Hand-over after the visit to the national health supplies agency

The agency runs central stores for public hospitals and wants driverless, laser-guided counterbalanced forklifts to move pallets at night and among staff by day. It buys by framework tender, about 150 trucks a year. Bids are scored on proof of conformity and on upkeep by the agency's own fitters, so wear parts must be open to more than one supplier. This is a middle-priced product.

**Work**
- 1,000 kg at a 600 mm load centre, on 1,200 x 800 x 144 mm block pallets entered from either side.
- Set down on beams up to 3.7 m high.
- One aisle is only 3.4 m high. There, loads 1.5 m tall, pallet included, go onto beams at 1.4 m.
- Travel at 1 m/s and lift at 0.1 m/s, both laden.
- Eight hours between charges.

**Room**
- At most 1,550 mm wide and 3,100 mm long, forks included; doorways are 3.4 m high.
- Turn within a radius of 1.7 m, unladen.
- At most 3,000 kg unladen, for the upper floors.
- Indoors, 5 to 40 °C, on level concrete.

**What is already there**
- Reflectors 500 mm tall, centred 3.0 m above the floor.
- 24 V docking chargers, 150 A with a pilot contact, which meet the truck's left side 300 mm above the floor.
- Spare forks and attachments for ISO 2328 class 2A carriages.

**Safety and upkeep**
- ISO 3691-4, with people on foot in every aisle.
- A dead truck must be towable, and its battery must come out without a crane.

**Our side**
We have cutting, forming, welding, machining and coating in house, and an assembly hall. Regular suppliers cover castings, forgings, gears, extrusions, mouldings, printed parts, rubber, springs and circuit boards.

## Design

**What the stores ask of the truck**

A beam at 3.7 m needs the forks' upper face at about 3,850 mm: 100 for the pallet's underside and 50 to clear. In the low aisle it must reach 1,550 mm without anything passing 3.4 m. The worst cases are the rated load at full height, which tips the truck forward, and the empty truck steering on the spot, which loads the rear wheel most.

**Where the weight goes**

The load's centre lies 750 mm ahead of the load axle, so it tips with 750 kg m. Eight steel slabs of 93 kg, centred 1,010 mm behind the axle, give 751 kg m. They lie low, in two stacks beside the drive wheel. One cast block behind the body would weigh less but lengthen the truck and widen its turn.

I budget 2,450 kg for the truck, centred about 600 mm behind the load axle. It then tips under 2,450 x 0.6 / 0.75 = 1,960 kg. Adding up the pieces suggests nearer 2,725 kg, which raises that to 2,180. The first truck must be weighed.

**Three wheels, one of them doing all the work**

Two driven front wheels would grip better laden, but need two motors, gearboxes and brakes beside the mast. I use one rear wheel that drives, steers and brakes, and two plain load wheels. Steered to 90 degrees, it turns the truck about the middle of the load axle. The bumper's corner then sweeps a radius of 1,542 mm.

- **Traction.** A 2 kW motor gives 9.5 N m. Gears of 77:19 and 42:7 make 24.3:1, so the wheel gets about 220 N m. Rolling at 2 % of 3,725 kg needs 731 N x 0.15 m = 110 N m. At 2,000 rpm the 300 mm wheel runs at 1.29 m/s.
- **Steering.** Turning a 90 mm tyre on the spot takes about 0.6 x 15.6 kN x 22.5 mm = 211 N m, on the heavier estimate. The servo's 1.27 N m, through 50:1 and 86:18 at 85 %, gives 258 N m. A slewing ring with outside teeth carries the unit, and two pins stop it at 95 degrees.
- **Braking.** The spring-applied brake holds 32 x 24.3 / 0.15 = 5.2 kN at the floor, more than the tyre grips when the truck stands laden.

**Lifting under a low roof**

A two-stage mast whose side rams also pull the chains would raise its inner stage from the start. At a fork height of 1,550 mm its top would stand at 3,707 mm. A separate central ram therefore lifts the carriage first. Its 1,100 mm stroke, doubled by two leaf chains, gives 2,200 mm before the inner mast moves. Two side rams add 2,000.

The central ram has a 60 mm bore. Two times the load and an estimated 230 kg of carriage, plus the crosshead, need 86 bar. The side rams, with 30 mm rods, need 102 bar for all that rises. The lower pressure moves first, so no sequence valve is needed. At 10 l/min both stages lift at 118 mm/s.

A 30 mm side rod buckles at about 17.7 kN over its free 2,156 mm, against 8.5 kN at the relief valve's 120 bar. A 25 mm rod would have to give the same thrust, and would buckle at 8.5 kN. The rods float in the top tie; rollers at the outer mast's head take the load's moment.

**Hanging the mast on the chassis**

The mast doesn't tilt. Outer and inner rails are rolled channels, 130 x 48 x 14. The load alone bends each outer rail with 9.81 kN x 805 mm / 2 = 3.9 kN m, or 44 MPa.

Bolts alone would have to carry the load's moment by friction. Instead, each side of the mast hooks over two 40 mm pins, 250 mm apart. The load gives 9.81 x 1.01 / (2 x 0.25) = 20 kN across each pin; mast and carriage bring it to about 23. Eight M16 screws keep the mast there, and two tie rods steady its head.

**Seeing people and reflectors**

The navigation scanner's window spans 2,987 to 3,023 mm, just over the lowered mast. Three safety scanners look along a plane near 165 mm, one on each side and one at the rear. The truck travels with its forks 300 mm up, so the pallet passes over that plane. A switch bumper covers the rear.

**Power, cables and hoses**

The 24 V, 360 Ah battery holds 8.6 kWh, which allows an average of 1,080 W over eight hours. Six cables reach the turning drive through two glands, one turning and one fixed. The free arch between them takes the twist, and the plugs feel none of it. The central ram's hose and the carriage's cable hang in a loop under a weighted sheave that moves at half the inner mast's speed.

A normally closed valve in series with the lowering valve, and a burst valve on each ram, hold the load.

**Processes for 150 a year**

Chassis, mast and carriage are laser-cut plate and sawn stock, welded; most of the chassis' screw holes, and those for the axles, are made afterwards. The steering seats need more accuracy than a weldment gives, so they are milled in one set-up in a separate 20 mm drive plate, let into the deck. The two gear cases and the bearing cover are sand-cast in ductile iron, with 1.5 degrees of draft on the cases and 2.5 mm of stock on their machined faces. Hood and rear door are thermoformed ABS: injection tools that large wouldn't pay at this number.

Motors, brake, bevel gears, slewing ring, bearings, tyres, forks, chains, power pack, scanners and controllers are bought.

**Assembly and repair**

The drive is built on its plate at the bench and lowered into the chassis. The mast comes complete, goes in 40 mm high and drops onto its pins. Electronics, battery and skin follow.

The battery rolls out to the right onto a trolley. The brake's release latches, and two eyes behind the rear door take a shackle. If the truck dies steered across, a hand crank straightens the wheel: it fits a hexagon socket in the steering motor's second shaft end, with 80 mm of room under the electronics plate. The crank, of 60 mm radius, isn't in the model yet; each truck must come with one. From 90 degrees it takes 60 turns, with the key at off. The drive tyre is reached behind a screwed guard. Lifting out the whole drive means removing tie rods, hood, electronics, battery and tracks first; that buys a short body, but the agency's fitters must say whether they can work so.

**Check against the brief**

- 1,000 kg at 600 mm: met by calculation, tipping at 1,960 kg or more; stability to be tested.
- Pallets from either side: met. Entered from the long side, the forks stand up to 350 mm past the pallet, and need that room behind it; the agency has to confirm it.
- Beams at 3.7 m: met; forks reach 4,285 mm.
- Low aisle: met; the backrest's top, the highest point, stands at 3,070 mm.
- Travel: met by calculation drive end first, 1.29 m/s; missed forks first, at 0.3. Will that do for the agency, over the last metres to a rack? If not, both load wheels need brakes, in wider bays.
- Lifting speed: met by calculation, 0.118 m/s.
- Eight hours, and 5 to 40 °C: to be tested.
- Width 1,390 of 1,550, length 2,797 of 3,100, height 3,029 of 3,400, turning radius 1,542 of 1,700 mm: met.
- 3,000 kg: met on both estimates, though the heavier leaves only 275 kg; to be weighed before release.
- Reflectors: met with the forks low; a raised mast or load hides those ahead. Whether the rest suffice at each rack must be worked out from the reflectors' plan.
- Charger: met; the pads are on the left, 300 mm up, for 150 A, with a pilot contact.
- Spare forks: met for fit; missed for automatic work, since plain ones lack the sensor that our forks have in each tip. The safety controller refuses such work while a tip sensor is missing, and the manual forbids drilling plain forks for one. This stays open: either the agency settles for manual work with them, or a clamp-on sensor has to be designed.
- Attachments: met for fit; missed for automatic work, since they lack tip sensors too; the same choice is open. A notch in the middle of the upper fork bar, 16 mm wide like those for the latches, locates them. The pallet sensor's bracket sits on the front of the lower bar, where they must lie flat, so it is held by two screws and comes off for them. Those larger than the backrest's opening, 714 mm wide, need that off as well.
- Towing: met with the drive wheel straight; met by calculation if the truck dies steered across, once it has its crank, which needs only 211 / (50 x 86 / 18 x 0.85) = 1.04 N m.
- Battery change: met without a crane, as its 175 kg roll out at 486 mm; a trolley of that height has still to be drawn.
- Wear parts: met for tyres, bearings, seals and chains, which are standard sizes. The mast rollers' bronze caps and the rams' glands and pistons are our own; their drawings go to the agency with the bid, so that any machine shop can make them. Not shown for the brake's disc and the slewing ring: each needs a second supplier.
- ISO 3691-4: to be tested; for the bid's proof, the safety functions' performance levels must be worked out too.
- Price: not costed.

The weak spot is braking forks first with a load: weight leaves the only braked wheel, and I estimate a tenth of g. Speed that way is held to 0.3 m/s. Laden at full height the truck tips forward at an estimated 6 degrees, so it suits level floors only.

**Forks first, at 0.3 m/s**

Brakes on the load wheels aren't in the model that follows. If the agency needs more speed that way, their torque and the width of their bays have to be worked out, and the chassis altered. Its answer therefore holds up the release.

design.py (build123d, millimetres) builds the pieces and their assembly, and ends with product, the parts list, where each made piece names the folder of its shop programs. Its other words: bodies: what moves as one, the first standing still; joins: how the copies of a body hold; joints: a tree, each at 0 in the pose drawn; stops: copies that meet at the end of a range; couples: gears, screws, belts and cables; rolls: how it runs on the floor; cables: drawn only; order: each copy with the way it comes from, and how far; show: about six seconds of the product at work; along: threaded on before the wire is fixed; carries: the load of its use; yearly: how many are made in a year; spec: the ratings, loads, sizes and flows of such a product; drives: what moves each axis; tools: tool points with their payload. Part 1 of 6:

FILE: design.py
"""Laser-guided counterbalanced forklift: 1,000 kg at 600 mm, three wheels, duplex mast with full free lift.

x runs across, y from the rear door's face toward the fork tips, z up from the floor.
"""
import functools
import math
from collections import namedtuple

from build123d import *


X, Y, Z = Vector(1, 0, 0), Vector(0, 1, 0), Vector(0, 0, 1)
SIDES = (1, -1)  # right, left
UP = (Align.CENTER, Align.CENTER, Align.MIN)
PITCH = {3: 0.5, 4: 0.7, 5: 0.8, 6: 1, 8: 1.25, 10: 1.5, 12: 1.75, 16: 2, 20: 2.5}  # ISO 261 coarse
PASS = {3: 3.4, 4: 4.5, 5: 5.5, 6: 6.6, 8: 9, 10: 11, 12: 13.5, 16: 17.5, 20: 22}  # ISO 273 medium


def ring(radius, count, start=0, centre=(0, 0)):
    """Points evenly spaced on a circle."""
    return [polar(radius, start + 360 * k / count, centre) for k in range(count)]


def polar(radius, angle, centre=(0, 0)):
    return (centre[0] + radius * math.cos(math.radians(angle)), centre[1] + radius * math.sin(math.radians(angle)))


def corners(u, v, centre=(0, 0)):
    """The four points at +-u, +-v."""
    return [(centre[0] + a * u, centre[1] + b * v) for a in SIDES for b in SIDES]


def level(points, z):
    return [(*p, z) for p in points]


def at_x(points, x):
    return [(x, y, z) for y, z in points]


def at_y(points, y):
    return [(x, y, z) for x, z in points]


def shifted(points, by):
    return [(u + by[0], v + by[1]) for u, v in points]


def mirrored(points):
    """The points on the right, then the same on the left."""
    return [(s * p[0], *p[1:]) for s in SIDES for p in points]


# ---------------------------------------------------------------- body
HALF, CORNER, SKIN, SEAM = 545, 165, 3, 2
INSIDE = HALF - SKIN
BODY_L, NOSE_Y, FENDER_Z = 1000, 1230, 660
CLEAR, BELT_Z = 50, 1140  # floor clearance, seam under the hood
DOOR_HALF, DOOR_TOP, DOOR_T = 358, 1075, 4
DOOR_LOW, LEDGE_X, LEDGE_LIP = 215, 343, 25  # the door stands in two ledges
BULGE_HALF, BULGE, BULGE_Z, LEDGE_SLOPE = 325, 55, 390, 40
PULL_W, PULL_H, PULL_RIM, PULL_R = 114, 78, 5, 6
DOOR_PULLS = [(s * 178, 987) for s in SIDES]
DOOR_LOCKS = [(s * 308, 1017) for s in SIDES]
SIDE_DOOR_Y, SIDE_PULL, SIDE_PULL_Z = 605, 144, 1058
SIDE_DOOR_HALF, SIDE_DOOR_LOW = 300, 436
DOOR_HOOK_V, DOOR_HOOK_IN, DOOR_HOOK_DROP, DOOR_HOOK_HOLE = 200, 22, 16, 14
SKIN_HOLE = 9  # under the flanges of M6 screws; it takes up the bends' error
EDGE_BREAK = 0.3  # cut edges that a hand meets are brushed where the piece is too large to tumble
HOOD_T, ROOF_Z, ROOF_SLOPE = 4, 1245, 3  # the roof's plane at y = 0, and its rise toward the mast
SHOULDER_SIDE, SHOULDER_REAR, SHOULDER_FRONT, HOOD_DRAFT = 155, 100, 70, 4
ROOF_CORNER, HOOD_NOSE_R = 70, 30
ROOF = Plane((0, 0, ROOF_Z), x_dir=X, z_dir=Z.rotate(Axis.X, ROOF_SLOPE))
BUTTONS, BUTTON_HOLE = corners(27, 30, (152, 165)), 22.5  # IEC 60947-5-1 panel hole
KEY_AT, STOP_AT, SOCKET_AT = (262, 165), (-135, 135), (-238, 165)
POD_W, POD_Y, POD_L, POD_TILT, POD_WALL = 180, 105, 115, 54, 4
POD_FACE = 160
GUARD_W, GUARD_D, GUARD_T, GUARD_R, GUARD_Y, GUARD_Z, GUARD_H = 150, 120, 6, 12, 1170, 225, 185

# ---------------------------------------------------------------- chassis
PLATE, HEAVY = 20, 25
FLOOR_TOP, DECK_Z = CLEAR + PLATE, 440
DECK_TOP = DECK_Z + PLATE
MAIN_X, CROSS_Y, MAIN_REAR = 292, 1010, 64  # middles of the main and cross plates, and where the main plates begin
BULKHEAD_T, PORTAL_X, PORTAL_Y = 6, 320, 270
BAR_T, HOOP_H, POST_W, SILL_W = 8, 40, 60, 50
HOOP_TOP = BELT_Z - 1
HOOP_Z = HOOP_TOP - HOOP_H / 2
POST_X = DOOR_HALF - POST_W / 2
SLAB_T, SLABS, SLAB_END = 90, 4, 640
SLAB_RODS = [(420, 200), (420, 540)]
SLAB_EYE, SLAB_GRIP = (420, 340), 100  # M16: over a slab's centre of mass for an eye bolt, and to each side of it in the outer edge for a lifting bar
# With the hood off, the truck is slung by four holes in the portals, about its centre of mass. It is jacked on four pads, and towed by two eyes behind the rear door.
SLING_HOLES, SLING_D = [(y, 1190) for y in (610, 880)], 50
JACK_PADS, JACK_PAD = [(500, 300), (500, 900)], 60
TOW_X, TOW_DROP, TOW_HOLE, TOW_NOTCH = 210, 80, 22, 38  # the hole takes the pin of a 3.25 t shackle
# The drive unit and its steering gear are built up on a plate of their own, which is let into the deck from above and bolted to a frame under it.
DRIVE_PLATE_Y, DRIVE_PLATE_W, DRIVE_PLATE_L, DRIVE_PLATE_R, DRIVE_BOLT_V = 288, 548, 516, 20, 236
DRIVE_BOLTS = [(120 * k, DRIVE_PLATE_Y + s * DRIVE_BOLT_V) for s in SIDES for k in range(-2, 3)]
DRIVE_DOWELS, DRIVE_DOWEL_D, DRIVE_DOWEL_L = [(s * 180, DRIVE_PLATE_Y + s * DRIVE_BOLT_V) for s in SIDES], 10, 30
DOWEL_SLOT, DOWEL_LINE = 12, X.get_angle(Vector(DRIVE_DOWELS[0]) - Vector(DRIVE_DOWELS[1]))  # the rear dowel stands in a slot that points at the front one
DRIVE_FRAME_Z, DRIVE_FRAME_REAR, DRIVE_FRAME_FRONT, WELL_W, WELL_L, WELL_R = DECK_Z - PLATE, 12, 590, 508, 420, 60
AXLE_Y, TRACK, LOAD_D, LOAD_W, LOAD_RIM = 1350, 880, 250, 100, 200
CHEEK_GAP, AXLE_D, AXLE_FLANGE, AXLE_HEAD, AXLE_SCREW, AXLE_PLAY = 120, 40, 84, 8, 31, 0.6
SHELL_BOSS, BOSS_D = (1190, 140), 30
SIDE_SCREWS = [(y, CLEAR + PLATE / 2) for y in (220, 600, 960)] + [(y, z) for y in (220, 950) for z in (DECK_Z + PLATE / 2, HOOP_Z)] + [(SHELL_BOSS[0], DECK_Z + PLATE / 2), SHELL_BOSS]
REAR_SCREWS = [(371, z) for z in (CLEAR + PLATE / 2, DECK_Z + PLATE / 2, HOOP_Z)]
SIDE_DOOR_SCREWS = [(u, z) for u in (-260, 260) for z in (DECK_Z + PLATE / 2, HOOP_Z)]
HEADER_SCREWS = [(x, HOOP_Z) for x in (-260, 260)]
HOOD_SCREWS = [480, 900]  # along the roof, over each portal
FENDER_SCREWS, FENDER_LOW = [-65, 65], 275
FENDER_X = (MAIN_X - PLATE / 2 + INSIDE) / 2
BUMPER_DEPTH, BUMPER_H, BUMPER_SIDE = 150, 80, 30  # it gives 90 before the door's bulge is met, more than a stop from 0.3 m/s takes
BUMPER_SCREWS = [(x, CLEAR + PLATE / 2) for x in (-280, 0, 280)]
DECK_HOLES = [(170, 110), (-478, 800), (-440, 1100), (440, 1100)]  # cable ways; the first is in the drive plate
BUMPER_CABLE, SCANNER_CABLE = (DECK_HOLES[0][0] + 6, FLOOR_TOP + 24), (DECK_HOLES[0][0] - 6, 370)
BAY_SCREWS = [140, 380]  # heights of the drive guard's screws
HOSE_PORTS = [(35, 540), (-35, 540), (0, 610)]
CABLE_HOLE, BULKHEAD_HOLES = 50, [*HOSE_PORTS, (-150, 800), (-440, 540), (440, 540)]
FAN_AT, FAN_PITCH, FAN_T, FAN_GUARD_T = (420, 860), 105, 32, 1.6
FRONT_STOPS = [(s * 440, 1020) for s in SIDES]
SOUNDER_AT, SOUNDER_SCREWS = (505, 732), [(0, -34), (0, 34)]
CHARGE_AT, CHARGE_SCREWS = (800, 300), [(-80, 0), (80, 0)]
CHARGE_PAD_V, CHARGE_LEADS = 44, [(-10, 0), (10, 0), (0, 14)]  # plus, minus, pilot

# ---------------------------------------------------------------- drive unit, about the steering axis
DRIVE_Y, WHEEL_D, WHEEL_W, WHEEL_RIM = 320, 300, 90, 250
WHEEL_Z = WHEEL_D / 2
GEAR_M, PINION_TEETH, GEAR_TEETH, GEAR_Z, GEAR_W = 2.5, 19, 77, 334, 24
SHAFT_X = GEAR_M * (PINION_TEETH + GEAR_TEETH) / 2  # the upright bevel pinion shaft
BEVEL_M, BEVEL_TEETH, CROWN_TEETH, BEVEL_FACE = 3.5, 7, 42, 22
STEER_M, STEER_TEETH, SLEW_TEETH, STEER_GEARBOX = 4, 18, 86, 50
STEER_X = -STEER_M * (STEER_TEETH + SLEW_TEETH) / 2
BACKLASH = 0.06  # of the module, on each gear
KEY_PLAY = 0.06  # keyways in hubs are D10
CASE_Z, CASE_FLOOR, CASE_TOP, DRAFT = 310, 328, 378, 1.5
TABLE_TOP = CASE_TOP + PLATE
CASE_R, CASE_ROOM, TAIL_R, TAIL_ROOM, CASE_BOLT_R = 124, 103, 88, 64, 113
CASE_BOLTS = [polar(CASE_BOLT_R, a, (SHAFT_X, 0)) for a in (70, 110, 250, 290)]
TABLE_SCREWS = [polar(CASE_BOLT_R, 0, (SHAFT_X, 0)), polar(76, 115), polar(76, 245)]
CASE_DOWELS = [polar(CASE_BOLT_R, a, (SHAFT_X, 0)) for a in (35, -35)]  # a round dowel, and a diamond pin whose lands stand across the line between them
CASE_DOWEL_D, CASE_DOWEL_L, CASE_DOWEL_DEPTH = 8, 24, 14
DIAMOND_SHANK, DIAMOND_SHANK_L, DIAMOND_LAND, DIAMOND_PLAY = 10, 13.5, 1.6, 0.03  # the holes' distance may differ by 0.07 each way between gear case and turntable
CASE_PIN_SEATS = list(zip(CASE_DOWELS, (CASE_DOWEL_D, DIAMOND_SHANK)))
NOSE_X, DRUM_X, COVER_X = 12, 54, 185  # along the wheel shaft
DRUM_R, DRUM_ROOM, DRUM_FLOOR, COVER_SPIGOT, COVER_T = 104, 82, 68, 168, 14
COVER_SCREWS = ring(94, 8, 22.5)
FLANGE_X, FLANGE_T, HUB_WEB, HUB_PILOT = -12, 18, 16, 50
WHEEL_BOLTS = ring(45, 5)
SHAFT_D, SEAL_LAND, CONE_X, CROWN_X, CROWN_L, SETTING_L = 40, 60, 22, 80, 76, 8
CARTRIDGE_D, CARTRIDGE_FLANGE, CARTRIDGE_RIM, CARTRIDGE_Z = 84, 100, 8, 232
CARTRIDGE_SHIM, CARTRIDGE_RECESS = 1, 106  # shims DIN 988 85 x 105, moved from one side of the flange to the other, set the bevel pinion's depth
PINION_SHAFT_D, UPPER_CONE_Z = 30, 331
SLEW_BORE, SLEW_RACE, SLEW_H, SLEW_STEP = 210, 272, 36, 6
SLEW_SEAT, PILOT_H, PILOT_BORE, REGISTER_PLAY = 3, 2, 250, 0.05  # the ring's recess in the drive plate, and its pilot on the turntable
SLEW_TOP = DECK_Z + SLEW_SEAT - TABLE_TOP
SLEW_INNER, SLEW_OUTER = ring(120, 8, 22.5), ring(152, 8, 22.5)
MOTOR_D, MOTOR_L, MOTOR_SPIGOT, MOTOR_SHAFT, MOTOR_FLANGE = 160, 240, 110, 22, 12
MOTOR_SCREWS, BRAKE_SCREWS, BRAKE_L, ENCODER_SCREWS = ring(92, 4, 45), ring(66, 3, 90), 55, ring(36, 2)
BRAKE_FLANGE = 9  # of steel: the disc rubs on it, and not on the motor's aluminium end shield
LEVER_TURN, LEVER_H = 150, 125  # the brake's hand release
BRIDGE_POSTS, BRIDGE_H = ring(58, 2), 90
GLAND_THREAD, GLAND_HEAD, GLAND_NECK = 50, 22, 14  # the drive's six cables are gripped in two glands: one turns with the unit, one stands behind the electronics plate
PHASE_WAYS, SIGNAL_WAYS = [(x, -7) for x in (-12, 0, 12)], [(x, 8) for x in (-9, 0, 9)]
DRIVE_EYES = corners(215, 120, (0, DRIVE_Y))  # M12, for eye bolts
DRIVE_CLAMPS = corners(60, DRIVE_BOLT_V, (0, DRIVE_PLATE_Y))  # M8: they hold the plate while it is milled, and jack it off its dowels
STEER_SPIGOT, STEER_SCREWS, STEER_PINION_Z, STEER_PINION_L = 84, corners(44, 44), 400, 52
FILLER_AT, DRAIN_R = (195, 0), 66
TABLE_TAIL, TABLE_NOSE = 166, CASE_R + 4
STEER_LOCK, STEER_STOP_D = 95, 30  # the controller steers 90 each way; 5 further, the turntable's flank meets a stop
FLANK = Vector(polar(TABLE_NOSE + STEER_STOP_D / 2, math.degrees(math.acos((TABLE_TAIL - TABLE_NOSE) / SHAFT_X)), (SHAFT_X, 0))).rotate(Axis.Z, STEER_LOCK)
STEER_STOPS = [(FLANK.X, DRIVE_Y + s * FLANK.Y) for s in SIDES]
ANGLE_TURN, ANGLE_FOOT, ANGLE_H, ANGLE_SCREWS = 16 * 360 / SLEW_TEETH, 6, 88, corners(38, 38)  # the angle encoder stands 16 teeth on from the steering motor
ANGLE_ENCODER = Pos(0, DRIVE_Y, DECK_TOP) * Rot(0, 0, ANGLE_TURN) * Pos(STEER_X, 0, 0)
Bearing = namedtuple("Bearing", "bore outside width")
SEAT_GRIP, TYRE_GRIP = 0.02, 0.1  # interference of bearings in their seats, and of tyres on rims that are turned to their measured bores
TYRE_STEP, TYRE_STOP = 3, 4  # height and width of the shoulder that a tyre is pressed home on; four washers keep it there
LOAD_KEEPERS, DRIVE_KEEPERS = (ring(rim / 2 - 8, 4, 45) for rim in (LOAD_RIM, WHEEL_RIM))
B6206, B6308, MAST_ROLLER = Bearing(30, 62, 16), Bearing(40, 90, 23), Bearing(40, 101.6, 28)  # ISO 15; rollers are picked from graded sizes to run 0.4 under their track
Taper = namedtuple("Taper", "bore outside width cone cup")
B30206, B30208 = Taper(30, 62, 17.25, 16, 14), Taper(40, 80, 19.75, 18, 16)  # ISO 355
FAR_CONE_X = CROWN_X + CROWN_L + SETTING_L + B30208.cone
COVER_END = FAR_CONE_X + 32

# ---------------------------------------------------------------- mast; inner mast and carriage sizes are those when lowered
MAST_Y, RAIL_D, RAIL_B, RAIL_T = 1295, 130, 48, 14
OUTER_X, INNER_X, CARRIAGE_X = 256, 200, 144  # outer faces of the webs and of the carriage plates
RAIL_BACK, RAIL_FRONT = MAST_Y - RAIL_D / 2, MAST_Y + RAIL_D / 2
MAST_LOW, MAST_TOP, OUTER_TOP = 40, 2975, 2940
INNER_LOW, INNER_TOP = MAST_LOW + HEAVY, MAST_TOP - HEAVY
MAST_STROKE, FREE_STROKE = 2000, 1100
RAIL_STOP_Z = INNER_TOP - 25  # a screw's head in each inner rail keeps the carriage in
LIFTED = 140
# The mast is hooked over two pins in each main plate, which take its weight and the load's moment
PIN_Y, PIN_Z, PIN_D, PIN_L, PIN_PLAY, PIN_OUT = 1090, (125, 375), 40, 60, 0.5, 8
LUG_BOLTS = [(y, z) for y in (1145, 1195) for z in (140, 390)]
LUG_BACK, LUG_LIP, LUG_DROP, LUG_TOP, SHIM_T = 1035, 15, 40, 460, MAIN_X - PLATE / 2 - OUTER_X - PLATE
LUG_LOW = PIN_Z[0] - LUG_LIP
RAM_Y, FREE_Y = 1190, 1270
YOKE_Y, YOKE_FRONT, YOKE_GAP, FOOT_Z, YOKE_Z, TIE_Z, TIE_BACK, TIE_HALF = 1048, 1093, 186, 630, 1040, 1215, 1180, 182
GUIDE_Z, GUIDE_H, HEAD_CABLE_Y = (1990, 2680), 40, 1146
GUIDE_T, GUIDE_SHIM, U_BOLT_L, ROD_HOLE = 10, 4, 55, 20
INNER_ROLLERS, CARRIAGE_ROLLERS, STUB_COLLAR, STUB_L, CAP_T = (135, 735), (135, 585), 8, 22, 3.5
STUB_SPIGOT, STUB_SPIGOT_L, ROLLER_SHIM = 12, 5, 2  # shims of 0 to 4 behind each roller set the side play
ROLLER_BACK = STUB_COLLAR + ROLLER_SHIM
HEAD_ROLLER, HEAD_ROLLER_Z, HEAD_LUG_X = Bearing(24, 52, 24), 2880, 204
HEAD_ROLLER_Y = RAIL_FRONT + HEAD_ROLLER.outside / 2 + 0.2
THRUST_Z, THRUST_L, THRUST_PLAY = 2910, 70, 0.3
Ram = namedtuple("Ram", "rod tube wall thread collar stroke length")
BASE_H, BASE_SPIGOT, PORT_Z, PISTON_L, GLAND_L, GLAND_FLANGE, COLLAR_L, COLLAR_SOCKET = 60, 10, 38, 40, 40, 14, 65, 10
LEAD_L, LEAD_D, TUBE_STEP = 2, 1, 0.8  # the seals' lead-ins, wider than their lips, and the collar's seat
PISTON_SEAT, BLEED_Z, BLEED_SPOT, BLEED_FLAT = 6, -45, 13, 1
GLAND_LIP, SEAL_W, SEAL_GROOVE = 6, 7, 8  # the U-cups' grooves
WIPER_OVER, WIPER_MOUTH, WIPER_GROOVE, WIPER_LIP, WIPER_H = 8, 5.5, 5, 2, 8  # closed grooves to ISO 6195 type A, their diameters over the rod's
FACE_RING, RING_CORD, RING_DEPTH = 18, 3, 2.4  # the O-rings are squeezed by a fifth
PORT_D, PORT_PITCH, PORT_FLAT, FINE = 16.66, 1.337, 4, 1.5  # G3/8 in a flat; pitch of the fine threads
PISTON_Z = BASE_H + BASE_SPIGOT
ROD_Z = PISTON_Z + PISTON_L - PISTON_SEAT
SHEAVE_Z, SHEAVE_R, SHEAVE_W, CHAIN_X, CHAIN_T, CROSSHEAD_D, CROSSHEAD_SEAT = 1500, 55, 50, 72, 14, 70, 25
SHEAVE_X, SHEAVE_RIM = CHAIN_X - 18, 2 * SHEAVE_R + CHAIN_T + 2
KEEPER_R, KEEPER_SKIRT, KEEPER_POSTS, KEEPER_SEAT = SHEAVE_RIM / 2 + 2, 15, (32, -32), 30
SIDE_RAM = Ram(30, 55, 5, 48, 62, MAST_STROKE, INNER_TOP - FOOT_Z - ROD_Z)
FREE_RAM = Ram(50, 75, 7.5, 68, 86, FREE_STROKE, SHEAVE_Z - CROSSHEAD_SEAT - INNER_LOW - ROD_Z)
RAM_X, U_BOLT_R = OUTER_X - GUIDE_SHIM - SIDE_RAM.tube / 2, (SIDE_RAM.tube + 8) / 2
CABLE_X = -CHAIN_X - 24  # the carriage's cable runs over the left sheave
# Hose and cable hang in a loop from the outer mast to the inner
LOOP_R, LOOP_Z, LOOP_RIM, LOOP_W, HOSE_D, LEAD_CABLE_D = 85, 200, 186, 32, 14, 6
LOOP_SPARE, CABLE_FLOAT = 35, 12  # the sheave's travel beyond both ends of the lift, for a hose up to 70 too long or short, and the cable's freedom in its groove
SLIDE_Y, SLIDE_BAR, SLIDE_RAIL_H, SLIDE_H, SLIDE_L = YOKE_FRONT + BAR_T, 40, 10, 20, 70
SLIDE_RANGE = [-LOOP_SPARE, MAST_STROKE / 2 + LOOP_SPARE]
SLIDE_LOW, SLIDE_TOP = (LOOP_Z + end + s * (SLIDE_L / 2 + 20) for s, end in zip((-1, 1), SLIDE_RANGE))
SLIDE_STOPS = [(0, LOOP_Z + end + s * (SLIDE_L + 8.5) / 2) for s, end in zip((-1, 1), SLIDE_RANGE)]  # the heads of two M5 screws stand on the rail
SLIDE_SCREWS = [(0, 260 + 125 * k) for k in range(8)]
WEIGHT_T, WEIGHT_HALF, WEIGHT_LOW, WEIGHT_TOP, WEIGHT_LAND, WEIGHT_SCREWS = 10, 135, 122, 45, 6, corners(12, 25, (0, LOOP_Z))
SHROUD_T, SHROUD_GAP, SHROUD_TOP = 30, 3, 20
LOOP_Y, LOOP_AXLE, LOOP_CABLE_V, LOOP_HOSE_V = SLIDE_Y + SLIDE_H + WEIGHT_T, 25, 6.5, 21
CLAMP_Y, CLAMP_T, CLAMP_H, CLAMP_RISE, CLAMP_SCREWS = LOOP_Y + 35, 24, 40, 255, (-11, 11)
HEAD_Z, HEAD_H, HEAD_T, CRADLE_Y, BROW_Y = 2845, 90, 12, 1000, 1120
HEAD_SLING_Y, HEAD_SLING_D = 1180, 30  # the mast is lifted by a hole in each head cheek
SHELF_Z, SHELF_Y, SHELF_HALF, LEVEL_GAP = 2775, 860, 110, 25
LEVEL_Z = SHELF_Z + HEAD_T + LEVEL_GAP
LEVEL_SCREWS = corners(85, 50, (0, 930))
NAV_Y, NAV_W, NAV_D, NAV_H, NAV_SCREWS = 932, 115, 120, 160, corners(42, 30)
SPOT_AT, SPOT_SCREWS, TOWER_AT, TOWER_SCREWS = (-40, 905), [(-20, 0), (20, 0)], (46, 940), ring(19, 2)
JUNCTION_AT, JUNCTION_SCREWS = (-130, 2880), [(-50, 0), (50, 0)]
TOWER_D, TOWER_BASE, TOWER_TIER = 60, 65, 56
CLEVIS_V, CLEVIS_L, CLEVIS_W, CLEVIS_T, CLEVIS_H, EAR_GAP = 340, 116, 60, 15, 86, 25.4
CLEVIS_SCREWS = [(0, -44), (0, 44)]
BRACE_D, BRACE_WALL, BRACE_TOP = 50, 3, Vector(230, 965, HEAD_Z)
ROD_END_BALL, ROD_END_W, ROD_END_L, JAM_AT, JAM_T, BUNG_L, BUNG_SPIGOT = 35, 25, 78, 36, 10, 24, 16  # ISO 12240-4, M20 x 1.5
BRACE_FOOT = ROOF.from_local_coords((PORTAL_X, CLEVIS_V, CLEVIS_H - HOOD_T))
BRACE_L = (BRACE_TOP - BRACE_FOOT).length
BRACE_END = JAM_AT + JAM_T + BUNG_L

# ---------------------------------------------------------------- carriage
FACE_Y, FORK_L, FORK_W, FORK_T, FORK_X, FORK_Z = 1500, 1150, 100, 40, 230, 85
FORK_BAR_T, FORK_BAR_H, LIP_T, LIP_H, BARS_LOW, BARS_OVER = 40, 100, 16, 13, 121, 407  # ISO 2328 class 2A
BARS_TOP, BAR_Y = BARS_LOW + BARS_OVER, FACE_Y - FORK_T - FORK_BAR_T
LIP_ANGLE, NOTCH_W, NOTCHES, SLOT_W, SLOT_X = 20, 16, (160, FORK_X, 300), 70, 95  # ISO 2328: the lips' flank, latch notches and removal slots
LIP_SLOPE = math.tan(math.radians(LIP_ANGLE))
BAR_END_HOLES, HOOK_H, LOWER_HOOK_W, LATCH_Y, LATCH_THREAD = (20, 64), 37, 60, FACE_Y - FORK_T - 10, 25
TIP_T, TIP_SENSOR, FORK_SOCKET_Z = 20, (24, 40, 12), 330
ANCHOR_Z, ANCHOR_EYE, ANCHOR_NECK, ANCHOR_STUD = 200, 65, 35, 53
CARRIAGE_CLEAR = 15  # lowered, the carriage hangs in its chains this far over the foot plate
# Just over its anchor, each taut chain holds back the roller of a switch.
SLACK_Z, SLACK_BODY, SLACK_L, SLACK_PLUG, SLACK_LEVER, SLACK_LEAN, SLACK_ROLLER, SLACK_SCREWS = 305, 30, 60, 12, 30, 30, 18, [(32, -10), (32, 10)]
SLACK_Y = FREE_Y + SHEAVE_R + (CHAIN_T + SLACK_ROLLER) / 2 + SLACK_LEVER * math.sin(math.radians(SLACK_LEAN))
REST_HALF, REST_TOP, WING_T, WING_LOW, REST_LOW, RIB_X = 520, 1600, 6, 265, 640, 360
REST_BACK, BAR_HALF = BAR_Y - 5, RIB_X - WING_T / 2  # the bars pass between the load wheels
WIRE_X, WIRE_Y, WIRE_Z, WIRE_SCREWS = -310, 1398, 200, [(1265, 165), (1265, 235)]
SENSOR_Z, SENSOR_H, SENSOR_D, SENSOR_SCREWS, FORK_BOX_Y = 70, 50, 26, [(-22, 0), (22, 0)], 1385  # the sensor faces the pallet's middle block
HOLDER_SCREWS = [(s * 22, BARS_LOW + 35) for s in SIDES]  # the sensor's bracket comes off the lower bar, where attachments must lie flat

# ---------------------------------------------------------------- supply and controls
BATTERY_W, BATTERY_D, BATTERY_H, BATTERY_FOOT = 800, 300, 490, 8
RUNNER_L, RUNNER_H, RUNNER_V, RUNNER_T, RUNNER_SCREWS = 960, 26, 120, 3, (-405, -330, 330, 405)  # the battery rolls out to the right, onto a trolley
RUNNER_BOLTS = [(x, SIDE_DOOR_Y + s * RUNNER_V) for s in SIDES for x in RUNNER_SCREWS]
KEEP_X, KEEP_W, KEEP_H, KEEP_T, KEEP_L = 490, 60, 40, 6, 100  # angle EN 10056
BATTERY_BOLTS, BATTERY_STOP = corners(451, 25, (0, SIDE_DOOR_Y)), (510, SIDE_DOOR_Y)
PACK_Y, PACK_Z, PACK_BOLTS = 874, 565, corners(24, 100)
GAUGE_AT, GAUGE_THREAD, GAUGE_H = (35, -45, PACK_Z + 75), 13.16, 70  # G1/4
BLOCK_AT, BLOCK_THREAD, BLOCK_PITCH, BLOCK_NOSE, BLOCK_PLUG = (30, 43, PACK_Z + 75), 19.05, 1.588, 12.7, (0, 25, 48)  # the blocking valve's cavity is the two-way 3/4-16 UNF
PANEL_T, PANEL_HALF, PANEL_LOW, PANEL_TOP, LEG_X, LEG_LOW = 6, 340, 810, 1180, 120, 480
PANEL_SCREWS = [(s * PORTAL_X, z) for s in SIDES for z in (830, 1150)] + [(PORTAL_X, 510)]
ARCH_X, ARCH_Z, ARCH_BRACKET = 190, 1090, 70  # the foot of the arch that the drive's cables make
ARCH_SCREWS = [(ARCH_X + s * 22, ARCH_Z + 36) for s in SIDES]
PANEL_HOLES = [(x, 1010) for x in (-200, ARCH_X, -100, 100)] + [(220, 520)]
Unit = namedtuple("Unit", "at w h deep studs plugs")
UNITS = {"Vehicle computer": Unit((-195, 1110), 210, 120, 55, 0, 10), "Safety controller": Unit((10, 1110), 180, 120, 70, 0, 22), "Radio": Unit((145, 1110), 70, 110, 35, 0, 1),
         "Converter": Unit((248, 1110), 110, 120, 50, 2, 1), "Steering controller": Unit((-215, 890), 170, 120, 50, 2, 6), "Pump controller": Unit((210, 905), 180, 130, 60, 4, 4),
         "Traction controller": Unit((220, 750), 180, 140, 65, 5, 5), "Contactor": Unit((165, 610), 84, 100, 60, 2, 2), "Main fuse": Unit((270, 610), 84, 70, 28, 3, 0),
         "Steering fuse": Unit((270, 1008), 84, 56, 28, 2, 0)}
UNIT_FOOT, STUD_H, PLUG_H, PLUG_ROW = 6, 14, 16, 9
BOARD_AT, BOARD_W, BOARD_H, BOARD_T, BOARD_LIFT = (-5, 880), 170, 110, 1.6, 12
BOARD_HOLES = [(k * (BOARD_W / 2 - 6), s * (BOARD_H / 2 - 6)) for k in (-1, 0, 1) for s in SIDES]
BOARD_PLUGS = {"supply": (-62, 44), "key": (-40, 44), "computer": (-16, 44), "safety": (16, 44), "drives": (38, 44), "fan": (58, 44),
               "coils": (-30, -44), "valve": (6, -38), "contactor": (20, -44), "release": (44, -44), "brake": (64, -44)}
SCANNER_W, SCANNER_D, SCANNER_H, SCANNER_EYE, SCANNER_SCREWS = 102, 100, 97, 55, corners(30, 25, (0, 50))
SCANNER_Z, SCANNER_OUT = 190, 10  # top of the windows: all three scan at about 165, through a person who lies on the floor. Those at the sides hang this far out from their guards' middles
SCANNER_SLOT = (23, 7)  # slots set each scanner 8 up or down, and level it
BRACKET_T, BRACKET_TAB, BRACKET_TOP, BRACKET_SCREWS = 5, 80, 140, [(-10, 110), (35, 110)]  # in a guard, from the middle of its lower end
REAR_SCANNER, HANGER_T = Vector(0, 2, SCANNER_Z), 4
HANGER_Y = REAR_SCANNER.Y + SCANNER_D / 2
HANGER_SCREWS, HANGER_BOLTS = shifted(SCANNER_SCREWS, (0, REAR_SCANNER.Z)), [(-75, 30), (75, 30)]


# ================================================================ features
def at(point, way=Z, across=None):
    """The place at point whose z axis runs along way."""
    return Location(Plane(Vector(point), x_dir=across, z_dir=way))


def outline(*points, mode=Mode.ADD):
    """Sketches a polygon through (u, v) or (u, v, corner radius)."""
    with BuildSketch() as shape:
        Polygon(*[p[:2] for p in points], align=None)
        for p in points:
            if len(p) > 2:
                fillet(shape.vertices().sort_by_distance((*p[:2], 0))[0], p[2])
    add(shape.sketch, mode=mode)


def both_ways(*half):
    """The points of a right half, and their mirror images in reverse."""
    return [*half, *[(-p[0], *p[1:]) for p in reversed(half)]]


def holes(points, d):
    with Locations(*points):
        Circle(d / 2, mode=Mode.SUBTRACT)


def windows(points, w, h, r):
    with Locations(*points):
        RectangleRounded(w, h, r, mode=Mode.SUBTRACT)


def block(x0, x1, y0, y1, z0, z1, mode=Mode.ADD):
    with Locations(((x0 + x1) / 2, (y0 + y1) / 2, (z0 + z1) / 2)):
        Box(abs(x1 - x0), abs(y1 - y0), abs(z1 - z0), mode=mode)


def boss(spots, way, d, length, mode=Mode.ADD):
    with Locations(*[at(p, way) for p in spots]):
        Cylinder(d / 2, length, align=UP, mode=mode)


def drill(spots, way, d, depth):
    boss(spots, way, d, depth, Mode.SUBTRACT)


def tap(spots, way, m, depth):
    """Blind tapped holes; the tap drill runs three pitches further."""
    drill(spots, way, m - PITCH[m], depth + 3 * PITCH[m])
    drill(spots, way, m, depth)


def break_edges(piece, t, size):
    """Chamfers the outline and the openings of a sheet or plate t thick, on both faces; screw holes stay, and a size of 0 leaves it as cut."""
    if size:
        broad = [face for face in piece.faces() if face.area > t / 2 * sum(edge.length for edge in face.edges())]
        rims = [edge for face in broad for edge in face.edges()]
        chamfer([edge for edge in rims if sum(edge.is_same(other) for other in rims) == 1 and not (edge.is_closed and edge.radius < 15)], size)


def section(*points):
    """Half the section of a round piece, through (diameter, z) or (diameter, z, chamfer)."""
    path = []
    for before, p, after in zip((points[-1], *points), points, (*points[1:], points[0])):
        corner = Vector(p[0] / 2, p[1])
        path += [corner + (Vector(q[0] / 2, q[1]) - corner).normalized() * p[2] for q in (before, after)] if len(p) > 2 else [corner]
    with BuildSketch(Plane.XZ) as half:
        Polygon(*path, align=None)
    return half.sketch


def teeth(module, count):
    """Outline of a 20 degree involute spur gear, with a tooth on +x and the hob's fillets at the roots."""
    pitch = module * count / 2
    base, root, tip = pitch * math.cos(math.radians(20)), pitch - 1.25 * module, pitch + module
    involute = lambda r: math.degrees(math.tan(a := math.acos(min(base / r, 1))) - a)
    half = lambda r: math.degrees((math.pi / 2 - BACKLASH) * module / 2 / pitch) + involute(pitch) - involute(r)
    foot, land, edges = root + 0.55 * module, math.degrees(0.2 * module / root), []
    start, step = max(base, foot), 360 / count
    for k in range(count):
        middle = step * k
        for s in SIDES:
            flank = lambda r: polar(r, middle + s * half(r))
            edges.append(Edge.make_three_point_arc(flank(start), flank((start + tip) / 2), flank(tip)))
            if start > foot:
                edges.append(Edge.make_line(flank(foot), flank(start)))
            edges.append(Edge.make_three_point_arc(flank(foot), polar(root + 0.18 * module, middle + s * (half(foot) + 0.65 * land)), polar(root, middle + s * (step / 2 - land))))
        edges.append(Edge.make_line(polar(tip, middle - half(tip)), polar(tip, middle + half(tip))))
        edges.append(Edge.make_line(polar(root, middle + step / 2 - land), polar(root, middle + step / 2 + land)))
    return Face(Wire(edges))


def key_size(d):
    """DIN 6885 for a shaft of d: width, height, depth in the shaft, depth in the hub."""
    return (6, 6, 3.5, 2.8) if d <= 22 else (8, 7, 4, 3.3) if d <= 30 else (12, 8, 5, 3.3)


def hub_keyway(d, z0, z1):
    w, _, _, deep = key_size(d)
    block(0, d / 2 + deep, -(w + KEY_PLAY) / 2, (w + KEY_PLAY) / 2, z0, z1, Mode.SUBTRACT)


def shaft_key(d, middle, length, mode=Mode.ADD):
    """A key with round ends on the +x side of a shaft along z, or its seat."""
    w, h, deep, _ = key_size(d)
    with BuildPart() as key:
        with BuildSketch(Plane.YZ.offset(d / 2 - deep)):
            with Locations((0, middle)):
                SlotOverall(length, w, rotation=90)
        extrude(amount=h)
    add(key.part, mode=mode)


def pear(x, small, large):
    """Sketches the hull of a circle at the origin and one at x."""
    lean = 90 + math.degrees(math.asin((large - small) / x))
    with BuildSketch() as hull:
        with BuildLine():
            ThreePointArc(polar(small, lean), (-small, 0), polar(small, -lean))
            Line(polar(small, -lean), polar(large, -lean, (x, 0)))
            ThreePointArc(polar(large, -lean, (x, 0)), (x + large, 0), polar(large, lean, (x, 0)))
            Line(polar(large, lean, (x, 0)), polar(small, lean))
        make_face()
    add(hull.sketch)


def lengthwise(t):
    """The sketch plane (y, z) of a plate that is t thick about x = 0."""
    return Plane.YZ.offset(-t / 2)


def crosswise(y):
    """The sketch plane (x, z) of a plate whose face toward the forks lies at y."""
    return Plane.XZ.offset(-y)


def roof_z(y, below=0):
    return ROOF_Z + y * math.tan(math.radians(ROOF_SLOPE)) - below / math.cos(math.radians(ROOF_SLOPE))


def on_roof(points, height=0):
    return [ROOF.from_local_coords((*p, height)) for p in points]


# ================================================================ skin
def hood_body(wall=0):
    """The hood's outside, or the room that lies wall inside it: rounded rectangles up a quarter ellipse."""
    rims, start = [], math.radians(HOOD_DRAFT)
    for k in range(9):
        angle = start + (math.pi / 2 - start) * k / 8
        inward, rise = 1 - math.cos(angle) / math.cos(start), (math.sin(angle) - math.sin(start)) / (1 - math.sin(start))
        inset = lambda shoulder: wall + (shoulder - wall) * inward
        slope = math.atan(rise * math.tan(math.radians(ROOF_SLOPE)))
        half, rear, front = HALF - inset(SHOULDER_SIDE), inset(SHOULDER_REAR) / math.cos(slope), (BODY_L - inset(SHOULDER_FRONT)) / math.cos(slope)
        corner, nose = CORNER - wall + (ROOF_CORNER - CORNER + wall) * inward, HOOD_NOSE_R - wall * (1 - inward)
        with BuildSketch(Plane((0, 0, BELT_Z + rise * (roof_z(0, wall) - BELT_Z)), x_dir=X, z_dir=(0, -math.sin(slope), math.cos(slope)))) as rim:
            outline(*both_ways((half, rear, corner), (half, front, nose)))
        rims.append(rim.sketch.face().outer_wire())
    return Solid.make_loft(rims)


POD_SCREWS = corners(POD_W / 2 - 14, POD_L / 2 - 26, (0, POD_Y + POD_L / 2 + 8))
POD_CABLE, SOCKET_SCREWS = (0, POD_Y + POD_L / 2), [(-46, 0), (46, 0)]
HOOD_HOLES = [([*BUTTONS, KEY_AT, STOP_AT], BUTTON_HOLE), ([POD_CABLE, SOCKET_AT], 24), ([*POD_SCREWS, *shifted(SOCKET_SCREWS, SOCKET_AT)], PASS[5]),
              (mirrored([(PORTAL_X, v) for v in HOOD_SCREWS]), PASS[6] + 1.4)]
CLEVIS_WINDOW = (CLEVIS_W + 6, CLEVIS_L + 6, 8)


def make_hood():
    with BuildPart() as hood:
        add(hood_body())
        add(hood_body(HOOD_T), mode=Mode.SUBTRACT)
        with BuildSketch(ROOF.offset(1)):
            for points, d in HOOD_HOLES:
                with Locations(*points):
                    Circle(d / 2)
            with Locations(*mirrored([(PORTAL_X, CLEVIS_V)])):
                RectangleRounded(*CLEVIS_WINDOW)
        extrude(amount=-HOOD_T - 2, mode=Mode.SUBTRACT)
    return hood.part


def door_body(wall=0, beyond=0):
    """All that lies behind the door's face, or behind its inner side; the bulge is a cylinder's segment under a sloped ledge."""
    face, radius, slope = SKIN - DOOR_T, (BULGE_HALF ** 2 + BULGE ** 2) / (2 * BULGE), math.radians(LEDGE_SLOPE)
    with BuildPart() as body:
        boss([(0, face - BULGE + radius, DOOR_LOW - beyond)], Z, 2 * (radius - wall), 2 * radius)
        split(bisect_by=Plane((0, face, BULGE_Z), z_dir=(0, -math.sin(slope), math.cos(slope))).offset(-wall), keep=Keep.BOTTOM)
        fillet(body.edges().filter_by(GeomType.ELLIPSE), 12 - wall)
        block(-DOOR_HALF, DOOR_HALF, -2 * BULGE, SKIN + 10, DOOR_LOW - beyond, DOOR_TOP, Mode.INTERSECT)
        block(-DOOR_HALF - beyond, DOOR_HALF + beyond, face + wall, SKIN + 20, DOOR_LOW - beyond, DOOR_TOP + beyond)
    return body.part


PULL_CUT = (PULL_W - 2 * PULL_RIM, PULL_H - 2 * PULL_RIM, PULL_R)


def make_rear_door():
    with BuildPart() as door:
        add(door_body())
        add(door_body(DOOR_T, 5), mode=Mode.SUBTRACT)
        with BuildSketch(crosswise(SKIN)):
            with Locations(*DOOR_PULLS):
                RectangleRounded(*PULL_CUT)
        extrude(amount=DOOR_T, mode=Mode.SUBTRACT)
        drill(at_y(DOOR_LOCKS, SKIN), -Y, PASS[8], DOOR_T)
    return door.part


GUARD_SCREWS = corners(35, 60, (GUARD_Y, GUARD_Z + GUARD_H / 2))
GUARD_CABLE = (GUARD_Y, GUARD_Z + GUARD_H - 30)


def make_right_shell(edge_break=EDGE_BREAK):
    """Rear corner and side in one sheet, cut down round the battery door and over the fender."""
    with BuildPart() as shell:
        with BuildSketch(Plane.XY.offset(CLEAR)):
            edge = DOOR_HALF + SEAM
            outline((edge, 0), (HALF, 0, CORNER), (HALF, NOSE_Y), (INSIDE, NOSE_Y), (INSIDE, SKIN, CORNER - SKIN), (edge, SKIN))
        extrude(amount=HOOP_TOP - CLEAR)
        with BuildSketch(Plane.YZ.offset(INSIDE)):
            outline((BODY_L, BELT_Z), (BODY_L, FENDER_Z), (NOSE_Y, DECK_TOP + 10), (NOSE_Y, BELT_Z))
            left, right = (SIDE_DOOR_Y + s * (SIDE_DOOR_HALF + SEAM) for s in (-1, 1))
            outline((left, BELT_Z), (left, SIDE_DOOR_LOW - SEAM, 12), (right, SIDE_DOOR_LOW - SEAM, 12), (right, BELT_Z))
        extrude(amount=SKIN, mode=Mode.SUBTRACT)
        break_edges(shell, SKIN, edge_break)
        drill(at_x(SIDE_SCREWS, HALF), -X, SKIN_HOLE, SKIN)
        drill(at_x(GUARD_SCREWS, HALF), -X, PASS[6], SKIN)
        drill(at_x([GUARD_CABLE], HALF), -X, 22, SKIN)
        drill(at_y(REAR_SCREWS, 0), Y, SKIN_HOLE, SKIN)
    return shell.part


def make_left_shell(edge_break=EDGE_BREAK):
    with BuildPart() as shell:
        add(mirror(make_right_shell(edge_break), Plane.YZ, mode=Mode.PRIVATE))
        drill(at_x(shifted(CHARGE_SCREWS, CHARGE_AT), -HALF), X, PASS[6], SKIN)  # charging plate
        drill(at_x([CHARGE_AT], -HALF), X, 44, SKIN)
    return shell.part


def make_side_door(edge_break=EDGE_BREAK):
    with BuildPart() as door:
        with BuildSketch(Plane.YZ):
            outline(*both_ways((SIDE_DOOR_HALF, SIDE_DOOR_LOW, 10), (SIDE_DOOR_HALF, HOOP_TOP, 2)))
            windows([(s * SIDE_PULL, SIDE_PULL_Z) for s in SIDES], *PULL_CUT)
            holes(SIDE_DOOR_SCREWS, SKIN_HOLE)
        extrude(amount=SKIN)
        break_edges(door, SKIN, edge_break)
    return door.part


def make_door_hook():
    """Welded inside a side door."""
    toe, tip = -DOOR_HOOK_IN, DECK_TOP - DOOR_HOOK_DROP
    with BuildPart() as hook:
        with BuildSketch(crosswise(WING_T / 2)):
            outline((0, DECK_TOP), (0, DECK_TOP + 30), (toe - 4, DECK_TOP + 12), (toe - 4, tip + 3), (toe - 2, tip), (toe + 2, tip), (toe + 4, tip + 3), (toe + 4, DECK_TOP))
        extrude(amount=WING_T)
    return hook.part


def make_door_ledge():
    """Welded to a sill post."""
    gap, seat, top = SKIN - DOOR_T - 1, DOOR_LOW - 0.5, DOOR_LOW + LEDGE_LIP
    with BuildPart() as ledge:
        with BuildSketch(lengthwise(WING_T)):
            outline((SKIN, DOOR_LOW - 25), (SKIN, seat), (gap, seat), (gap, top - 5), (gap - 3, top), (gap - 7, top), (gap - 7, DOOR_LOW - 10))
        extrude(amount=WING_T)
    return ledge.part


def make_header(edge_break=EDGE_BREAK):
    with BuildPart() as header:
        with BuildSketch(crosswise(SKIN)):
            outline(*both_ways((DOOR_HALF, DOOR_TOP + 2 * SEAM, 2), (DOOR_HALF, HOOP_TOP, 2)))
            holes(HEADER_SCREWS, SKIN_HOLE)
        extrude(amount=SKIN)
        break_edges(header, SKIN, edge_break)
    return header.part


FENDER_TOP = FENDER_Z + 30


def make_fender(edge_break=EDGE_BREAK):
    """A flange on the bulkhead, the slope, and an apron in front of the deck."""
    width, knee, foot = INSIDE - MAIN_X + PLATE / 2 - 1, FENDER_Z - 3, DECK_TOP + 9
    drop = math.atan2(knee - foot, NOSE_Y - SKIN - BODY_L)
    mitre = SKIN * math.tan((math.pi / 2 - drop) / 2)
    with BuildPart() as fender:
        with BuildSketch(lengthwise(width)):
            outline((BODY_L, FENDER_TOP), (BODY_L, knee - mitre, 2 * SKIN + 1), (NOSE_Y - SKIN, foot - mitre, SKIN + 1), (NOSE_Y - SKIN, FENDER_LOW), (NOSE_Y, FENDER_LOW),
                    (NOSE_Y, foot, 2 * SKIN + 1), (BODY_L + SKIN, knee, SKIN + 1), (BODY_L + SKIN, FENDER_TOP))
        extrude(amount=width)
        break_edges(fender, SKIN, edge_break)
        drill([(x, BODY_L, FENDER_TOP - 12) for x in FENDER_SCREWS], Y, PASS[6], SKIN)
        drill([(x, NOSE_Y, DECK_Z + PLATE / 2) for x in FENDER_SCREWS], -Y, PASS[6], SKIN)
    return fender.part


def make_right_guard():
    """Rectangular tube, EN 10219; its -x wall lies on the shell."""
    with BuildPart() as guard:
        with BuildSketch():
            RectangleRounded(GUARD_W, GUARD_D, GUARD_R)
            RectangleRounded(GUARD_W - 2 * GUARD_T, GUARD_D - 2 * GUARD_T, GUARD_R - GUARD_T, mode=Mode.SUBTRACT)
        extrude(amount=GUARD_H)
        drill(at_x(shifted(GUARD_SCREWS, (-GUARD_Y, -GUARD_Z)), -GUARD_W / 2), X, 6, GUARD_T)
        drill(at_x(shifted([GUARD_CABLE], (-GUARD_Y, -GUARD_Z)), -GUARD_W / 2), X, 22, GUARD_T)
        with BuildSketch(crosswise(GUARD_D / 2)):
            with Locations(*BRACKET_SCREWS):
                SlotOverall(*SCANNER_SLOT, rotation=90)
        extrude(amount=GUARD_T, mode=Mode.SUBTRACT)
    return guard.part


def make_left_guard():
    with BuildPart() as guard:
        add(mirror(make_right_guard(), Plane.YZ, mode=Mode.PRIVATE))
    return guard.part


def make_right_scanner_bracket():
    """Its tab slides on the guard's slotted wall, for height and sideways tilt."""
    back, wall, bend, half = SCANNER_OUT - SCANNER_D / 2, GUARD_D / 2 - GUARD_T, BRACKET_T + 1, SCANNER_W / 2 - 11
    low, tip = SCANNER_Z - GUARD_Z + 13, BRACKET_SCREWS[-1][0] + 15
    with BuildPart() as bracket:
        with BuildSketch(Plane.XY.offset(low)):
            outline((back, -half), (back, wall - BRACKET_T, bend), (tip, wall - BRACKET_T), (tip, wall), (back - BRACKET_T, wall, bend + BRACKET_T), (back - BRACKET_T, -half))
        extrude(amount=BRACKET_TOP - low)
        block(back - BRACKET_T, tip, half, wall, low, BRACKET_TAB, Mode.SUBTRACT)
        drill(at_x(shifted(SCANNER_SCREWS, (0, SCANNER_Z - GUARD_Z)), back), -X, PASS[6] + 1.4, BRACKET_T)
        drill(at_y(BRACKET_SCREWS, wall), -Y, 6, BRACKET_T)
    return bracket.part


def make_left_scanner_bracket():
    with BuildPart() as bracket:
        add(mirror(make_right_scanner_bracket(), Plane.YZ, mode=Mode.PRIVATE))
    return bracket.part


def make_guard_lid():
    with BuildPart() as lid:
        with BuildSketch():
            RectangleRounded(GUARD_W - 4, GUARD_D - 4, GUARD_R - 2)
        extrude(amount=WING_T)
    return lid.part


POD_PLANE = Plane((0, 0, 3), x_dir=X, z_dir=Z.rotate(Axis.X, POD_TILT))  # the sloped face, from its lower edge

SCREEN_W, SCREEN_H, SCREEN_BODY = 168, 132, (150, 104)
SCREEN_V = POD_FACE / 2 + 2
SCREEN_SCREWS = corners(76, 59, (0, SCREEN_V))


def make_display_pod():
    """A hollow wedge, open underneath, that tilts the display toward someone at the door."""
    reach, top = polar(POD_FACE, POD_TILT, (0, 3))
    with BuildPart() as pod:
        with BuildSketch(lengthwise(POD_W)):
            outline((0, 0), (POD_L, 0), (POD_L, top, 8), (reach, top, 6), (0, 3))
        extrude(amount=POD_W)
        with BuildSketch(lengthwise(POD_W - 2 * POD_WALL)):
            inset = POD_WALL / math.sin(math.radians(POD_TILT))
            run = 1 / math.tan(math.radians(POD_TILT))
            outline((inset - 3 * run, 0), (POD_L - POD_WALL, 0), (POD_L - POD_WALL, top - POD_WALL), (reach + inset - POD_WALL * run, top - POD_WALL))
        extrude(amount=POD_W - 2 * POD_WALL, mode=Mode.SUBTRACT)
        spots = shifted(POD_SCREWS, (0, -POD_Y))
        for x, y in spots:
            block(x - math.copysign(8, x), math.copysign(POD_W / 2 - 1, x), y - 8, y + 8, 0, 16)
        drill(level(spots, 0), Z, 6, 11)  # for M5 heat-set inserts
        spots = [POD_PLANE.from_local_coords((*p, 0)) for p in SCREEN_SCREWS]
        boss(spots, -POD_PLANE.z_dir, 8, 11)
        drill(spots, -POD_PLANE.z_dir, 2.3, 11)  # for thread-forming screws
        with BuildSketch(POD_PLANE):
            with Locations((0, SCREEN_V)):
                Rectangle(*SCREEN_BODY)
        extrude(amount=-POD_WALL - 1, mode=Mode.SUBTRACT)
    return pod.part


# ================================================================ chassis: one weldment and what is screwed to it
def edge_taps(z):
    """The skin's screws in the edge of the plate or hoop that lies at z."""
    side = [p for p in SIDE_SCREWS + shifted(SIDE_DOOR_SCREWS, (SIDE_DOOR_Y, 0)) if p[1] == z]
    rear = [p for p in mirrored(REAR_SCREWS) + HEADER_SCREWS if p[1] == z]
    return [*[(at_x(side, s * INSIDE), -s * X) for s in SIDES], (at_y(rear, SKIN), Y)]


def make_floor_plate(edge_break=EDGE_BREAK):
    with BuildPart() as floor:
        with BuildSketch(Plane.XY.offset(CLEAR)):
            outline(*both_ways((INSIDE, SKIN, CORNER), (INSIDE, CROSS_Y + PLATE / 2)))
            holes([(0, DRIVE_Y)], 2 * (SHAFT_X + CASE_R + 10))  # the drive unit turns in it
            windows([(0, 800)], 440, 300, 40)
            holes(mirrored(SLAB_RODS), 20)
        extrude(amount=PLATE)
        break_edges(floor, PLATE, edge_break)
        for spots, way in edge_taps(CLEAR + PLATE / 2):
            tap(spots, way, 6, 12)
        tap(at_y(BUMPER_SCREWS, SKIN), Y, 8, 16)
    return floor.part


def make_jack_pad():
    """Welded under the floor plate, it keeps a toe jack off the skin."""
    with BuildPart() as pad:
        with BuildSketch(Plane.XY.offset(CLEAR - BAR_T)):
            RectangleRounded(JACK_PAD, JACK_PAD, 6)
        extrude(amount=BAR_T)
    return pad.part


STEER_REGISTERS = [(STEER_X, DRIVE_Y), tuple(ANGLE_ENCODER.position)[:2]]


def make_deck():
    with BuildPart() as deck:
        with BuildSketch(Plane.XY.offset(DECK_Z)):
            throat = MAIN_X - PLATE / 2
            outline(*both_ways((INSIDE, SKIN, CORNER), (INSIDE, NOSE_Y - SKIN), (throat, NOSE_Y - SKIN), (throat, CROSS_Y + PLATE / 2, 10)))
            windows([(0, DRIVE_PLATE_Y)], DRIVE_PLATE_W + 2 * SEAM, DRIVE_PLATE_L + 2 * SEAM, DRIVE_PLATE_R + SEAM)
            holes(corners(INSIDE - DOOR_HOOK_IN, DOOR_HOOK_V, (0, SIDE_DOOR_Y)), DOOR_HOOK_HOLE)
            holes(DECK_HOLES[1:] + mirrored(SLAB_RODS), CABLE_HOLE)
            holes(RUNNER_BOLTS, 8)
            holes(BATTERY_BOLTS + shifted(PACK_BOLTS, (0, PACK_Y)), 10)
            holes([BATTERY_STOP], 12)
        extrude(amount=PLATE)
        for spots, way in edge_taps(DECK_Z + PLATE / 2):
            tap(spots, way, 6, 12)
        tap(mirrored([(FENDER_X + x, NOSE_Y - SKIN, DECK_Z + PLATE / 2) for x in FENDER_SCREWS]), -Y, 6, 12)
    return deck.part


def make_drive_frame():
    """Welded under the deck between the main plates; the drive unit goes down through its well."""
    with BuildPart() as frame:
        with BuildSketch(Plane.XY.offset(DRIVE_FRAME_Z)):
            outline(*both_ways((MAIN_X - PLATE / 2, DRIVE_FRAME_REAR, 10), (MAIN_X - PLATE / 2, DRIVE_FRAME_FRONT)))
            windows([(0, DRIVE_PLATE_Y)], WELL_W, WELL_L, WELL_R)
            holes(DRIVE_BOLTS, 12)
            holes(DRIVE_DOWELS, DRIVE_DOWEL_D - SEAT_GRIP)
            holes(HANGER_BOLTS, 8)
        extrude(amount=PLATE)
    return frame.part


def make_tow_eye():
    """Welded under the drive frame's rear bar."""
    rear, front, low = DRIVE_FRAME_REAR + 6, DRIVE_PLATE_Y - WELL_L / 2 - 6, DRIVE_FRAME_Z - TOW_DROP
    with BuildPart() as eye:
        with BuildSketch(lengthwise(PLATE)):
            outline((rear, DRIVE_FRAME_Z), (rear, low, 22), (front, low, 10), (front, DRIVE_FRAME_Z))
            holes([(rear + 24, low + 24)], TOW_HOLE)
        extrude(amount=PLATE)
    return eye.part


def make_drive_plate(slotted=True):
    """The slewing ring's seat, the two pinions' registers and the rear dowel's slot are cut in one set-up, once the steering stops are welded in."""
    with BuildPart() as plate:
        with BuildSketch(Plane.XY.offset(DECK_Z)):
            with Locations((0, DRIVE_PLATE_Y)):
                RectangleRounded(DRIVE_PLATE_W, DRIVE_PLATE_L, DRIVE_PLATE_R)
            holes([(0, DRIVE_Y)], SLEW_BORE + 2)
            holes(STEER_REGISTERS, STEER_SPIGOT + REGISTER_PLAY)
            holes(STEER_STOPS, STEER_STOP_D + 0.4)
            holes(DECK_HOLES[:1], CABLE_HOLE)
            holes([(0, DRIVE_Y - FILLER_AT[0])], 40)  # over the oil filler, with the wheel steered across
            holes(shifted(SLEW_INNER, (0, DRIVE_Y)), PASS[10])
            holes(shifted(STEER_SCREWS, (STEER_X, DRIVE_Y)) + DRIVE_CLAMPS, 8)
            holes([tuple((ANGLE_ENCODER * Pos(*p, 0)).position)[:2] for p in ANGLE_SCREWS], 6)
            holes(DRIVE_BOLTS, PASS[12])
            holes(DRIVE_DOWELS, DRIVE_DOWEL_D)
            if slotted:
                with Locations(DRIVE_DOWELS[1]):
                    SlotOverall(DOWEL_SLOT, DRIVE_DOWEL_D + REGISTER_PLAY, rotation=DOWEL_LINE, mode=Mode.SUBTRACT)
            holes(DRIVE_EYES, 12)
        extrude(amount=PLATE)
        drill([(0, DRIVE_Y, DECK_Z)], Z, SLEW_RACE + REGISTER_PLAY, SLEW_SEAT)
    return plate.part


STEER_STOP_LOW, STEER_STOP_TOP = CASE_TOP + 2, DECK_TOP - 4


def make_steering_stop():
    """Passes through the drive plate, and is welded on both sides."""
    with BuildPart() as stop:
        boss([(0, 0, STEER_STOP_LOW)], Z, STEER_STOP_D, STEER_STOP_TOP - STEER_STOP_LOW)
    return stop.part
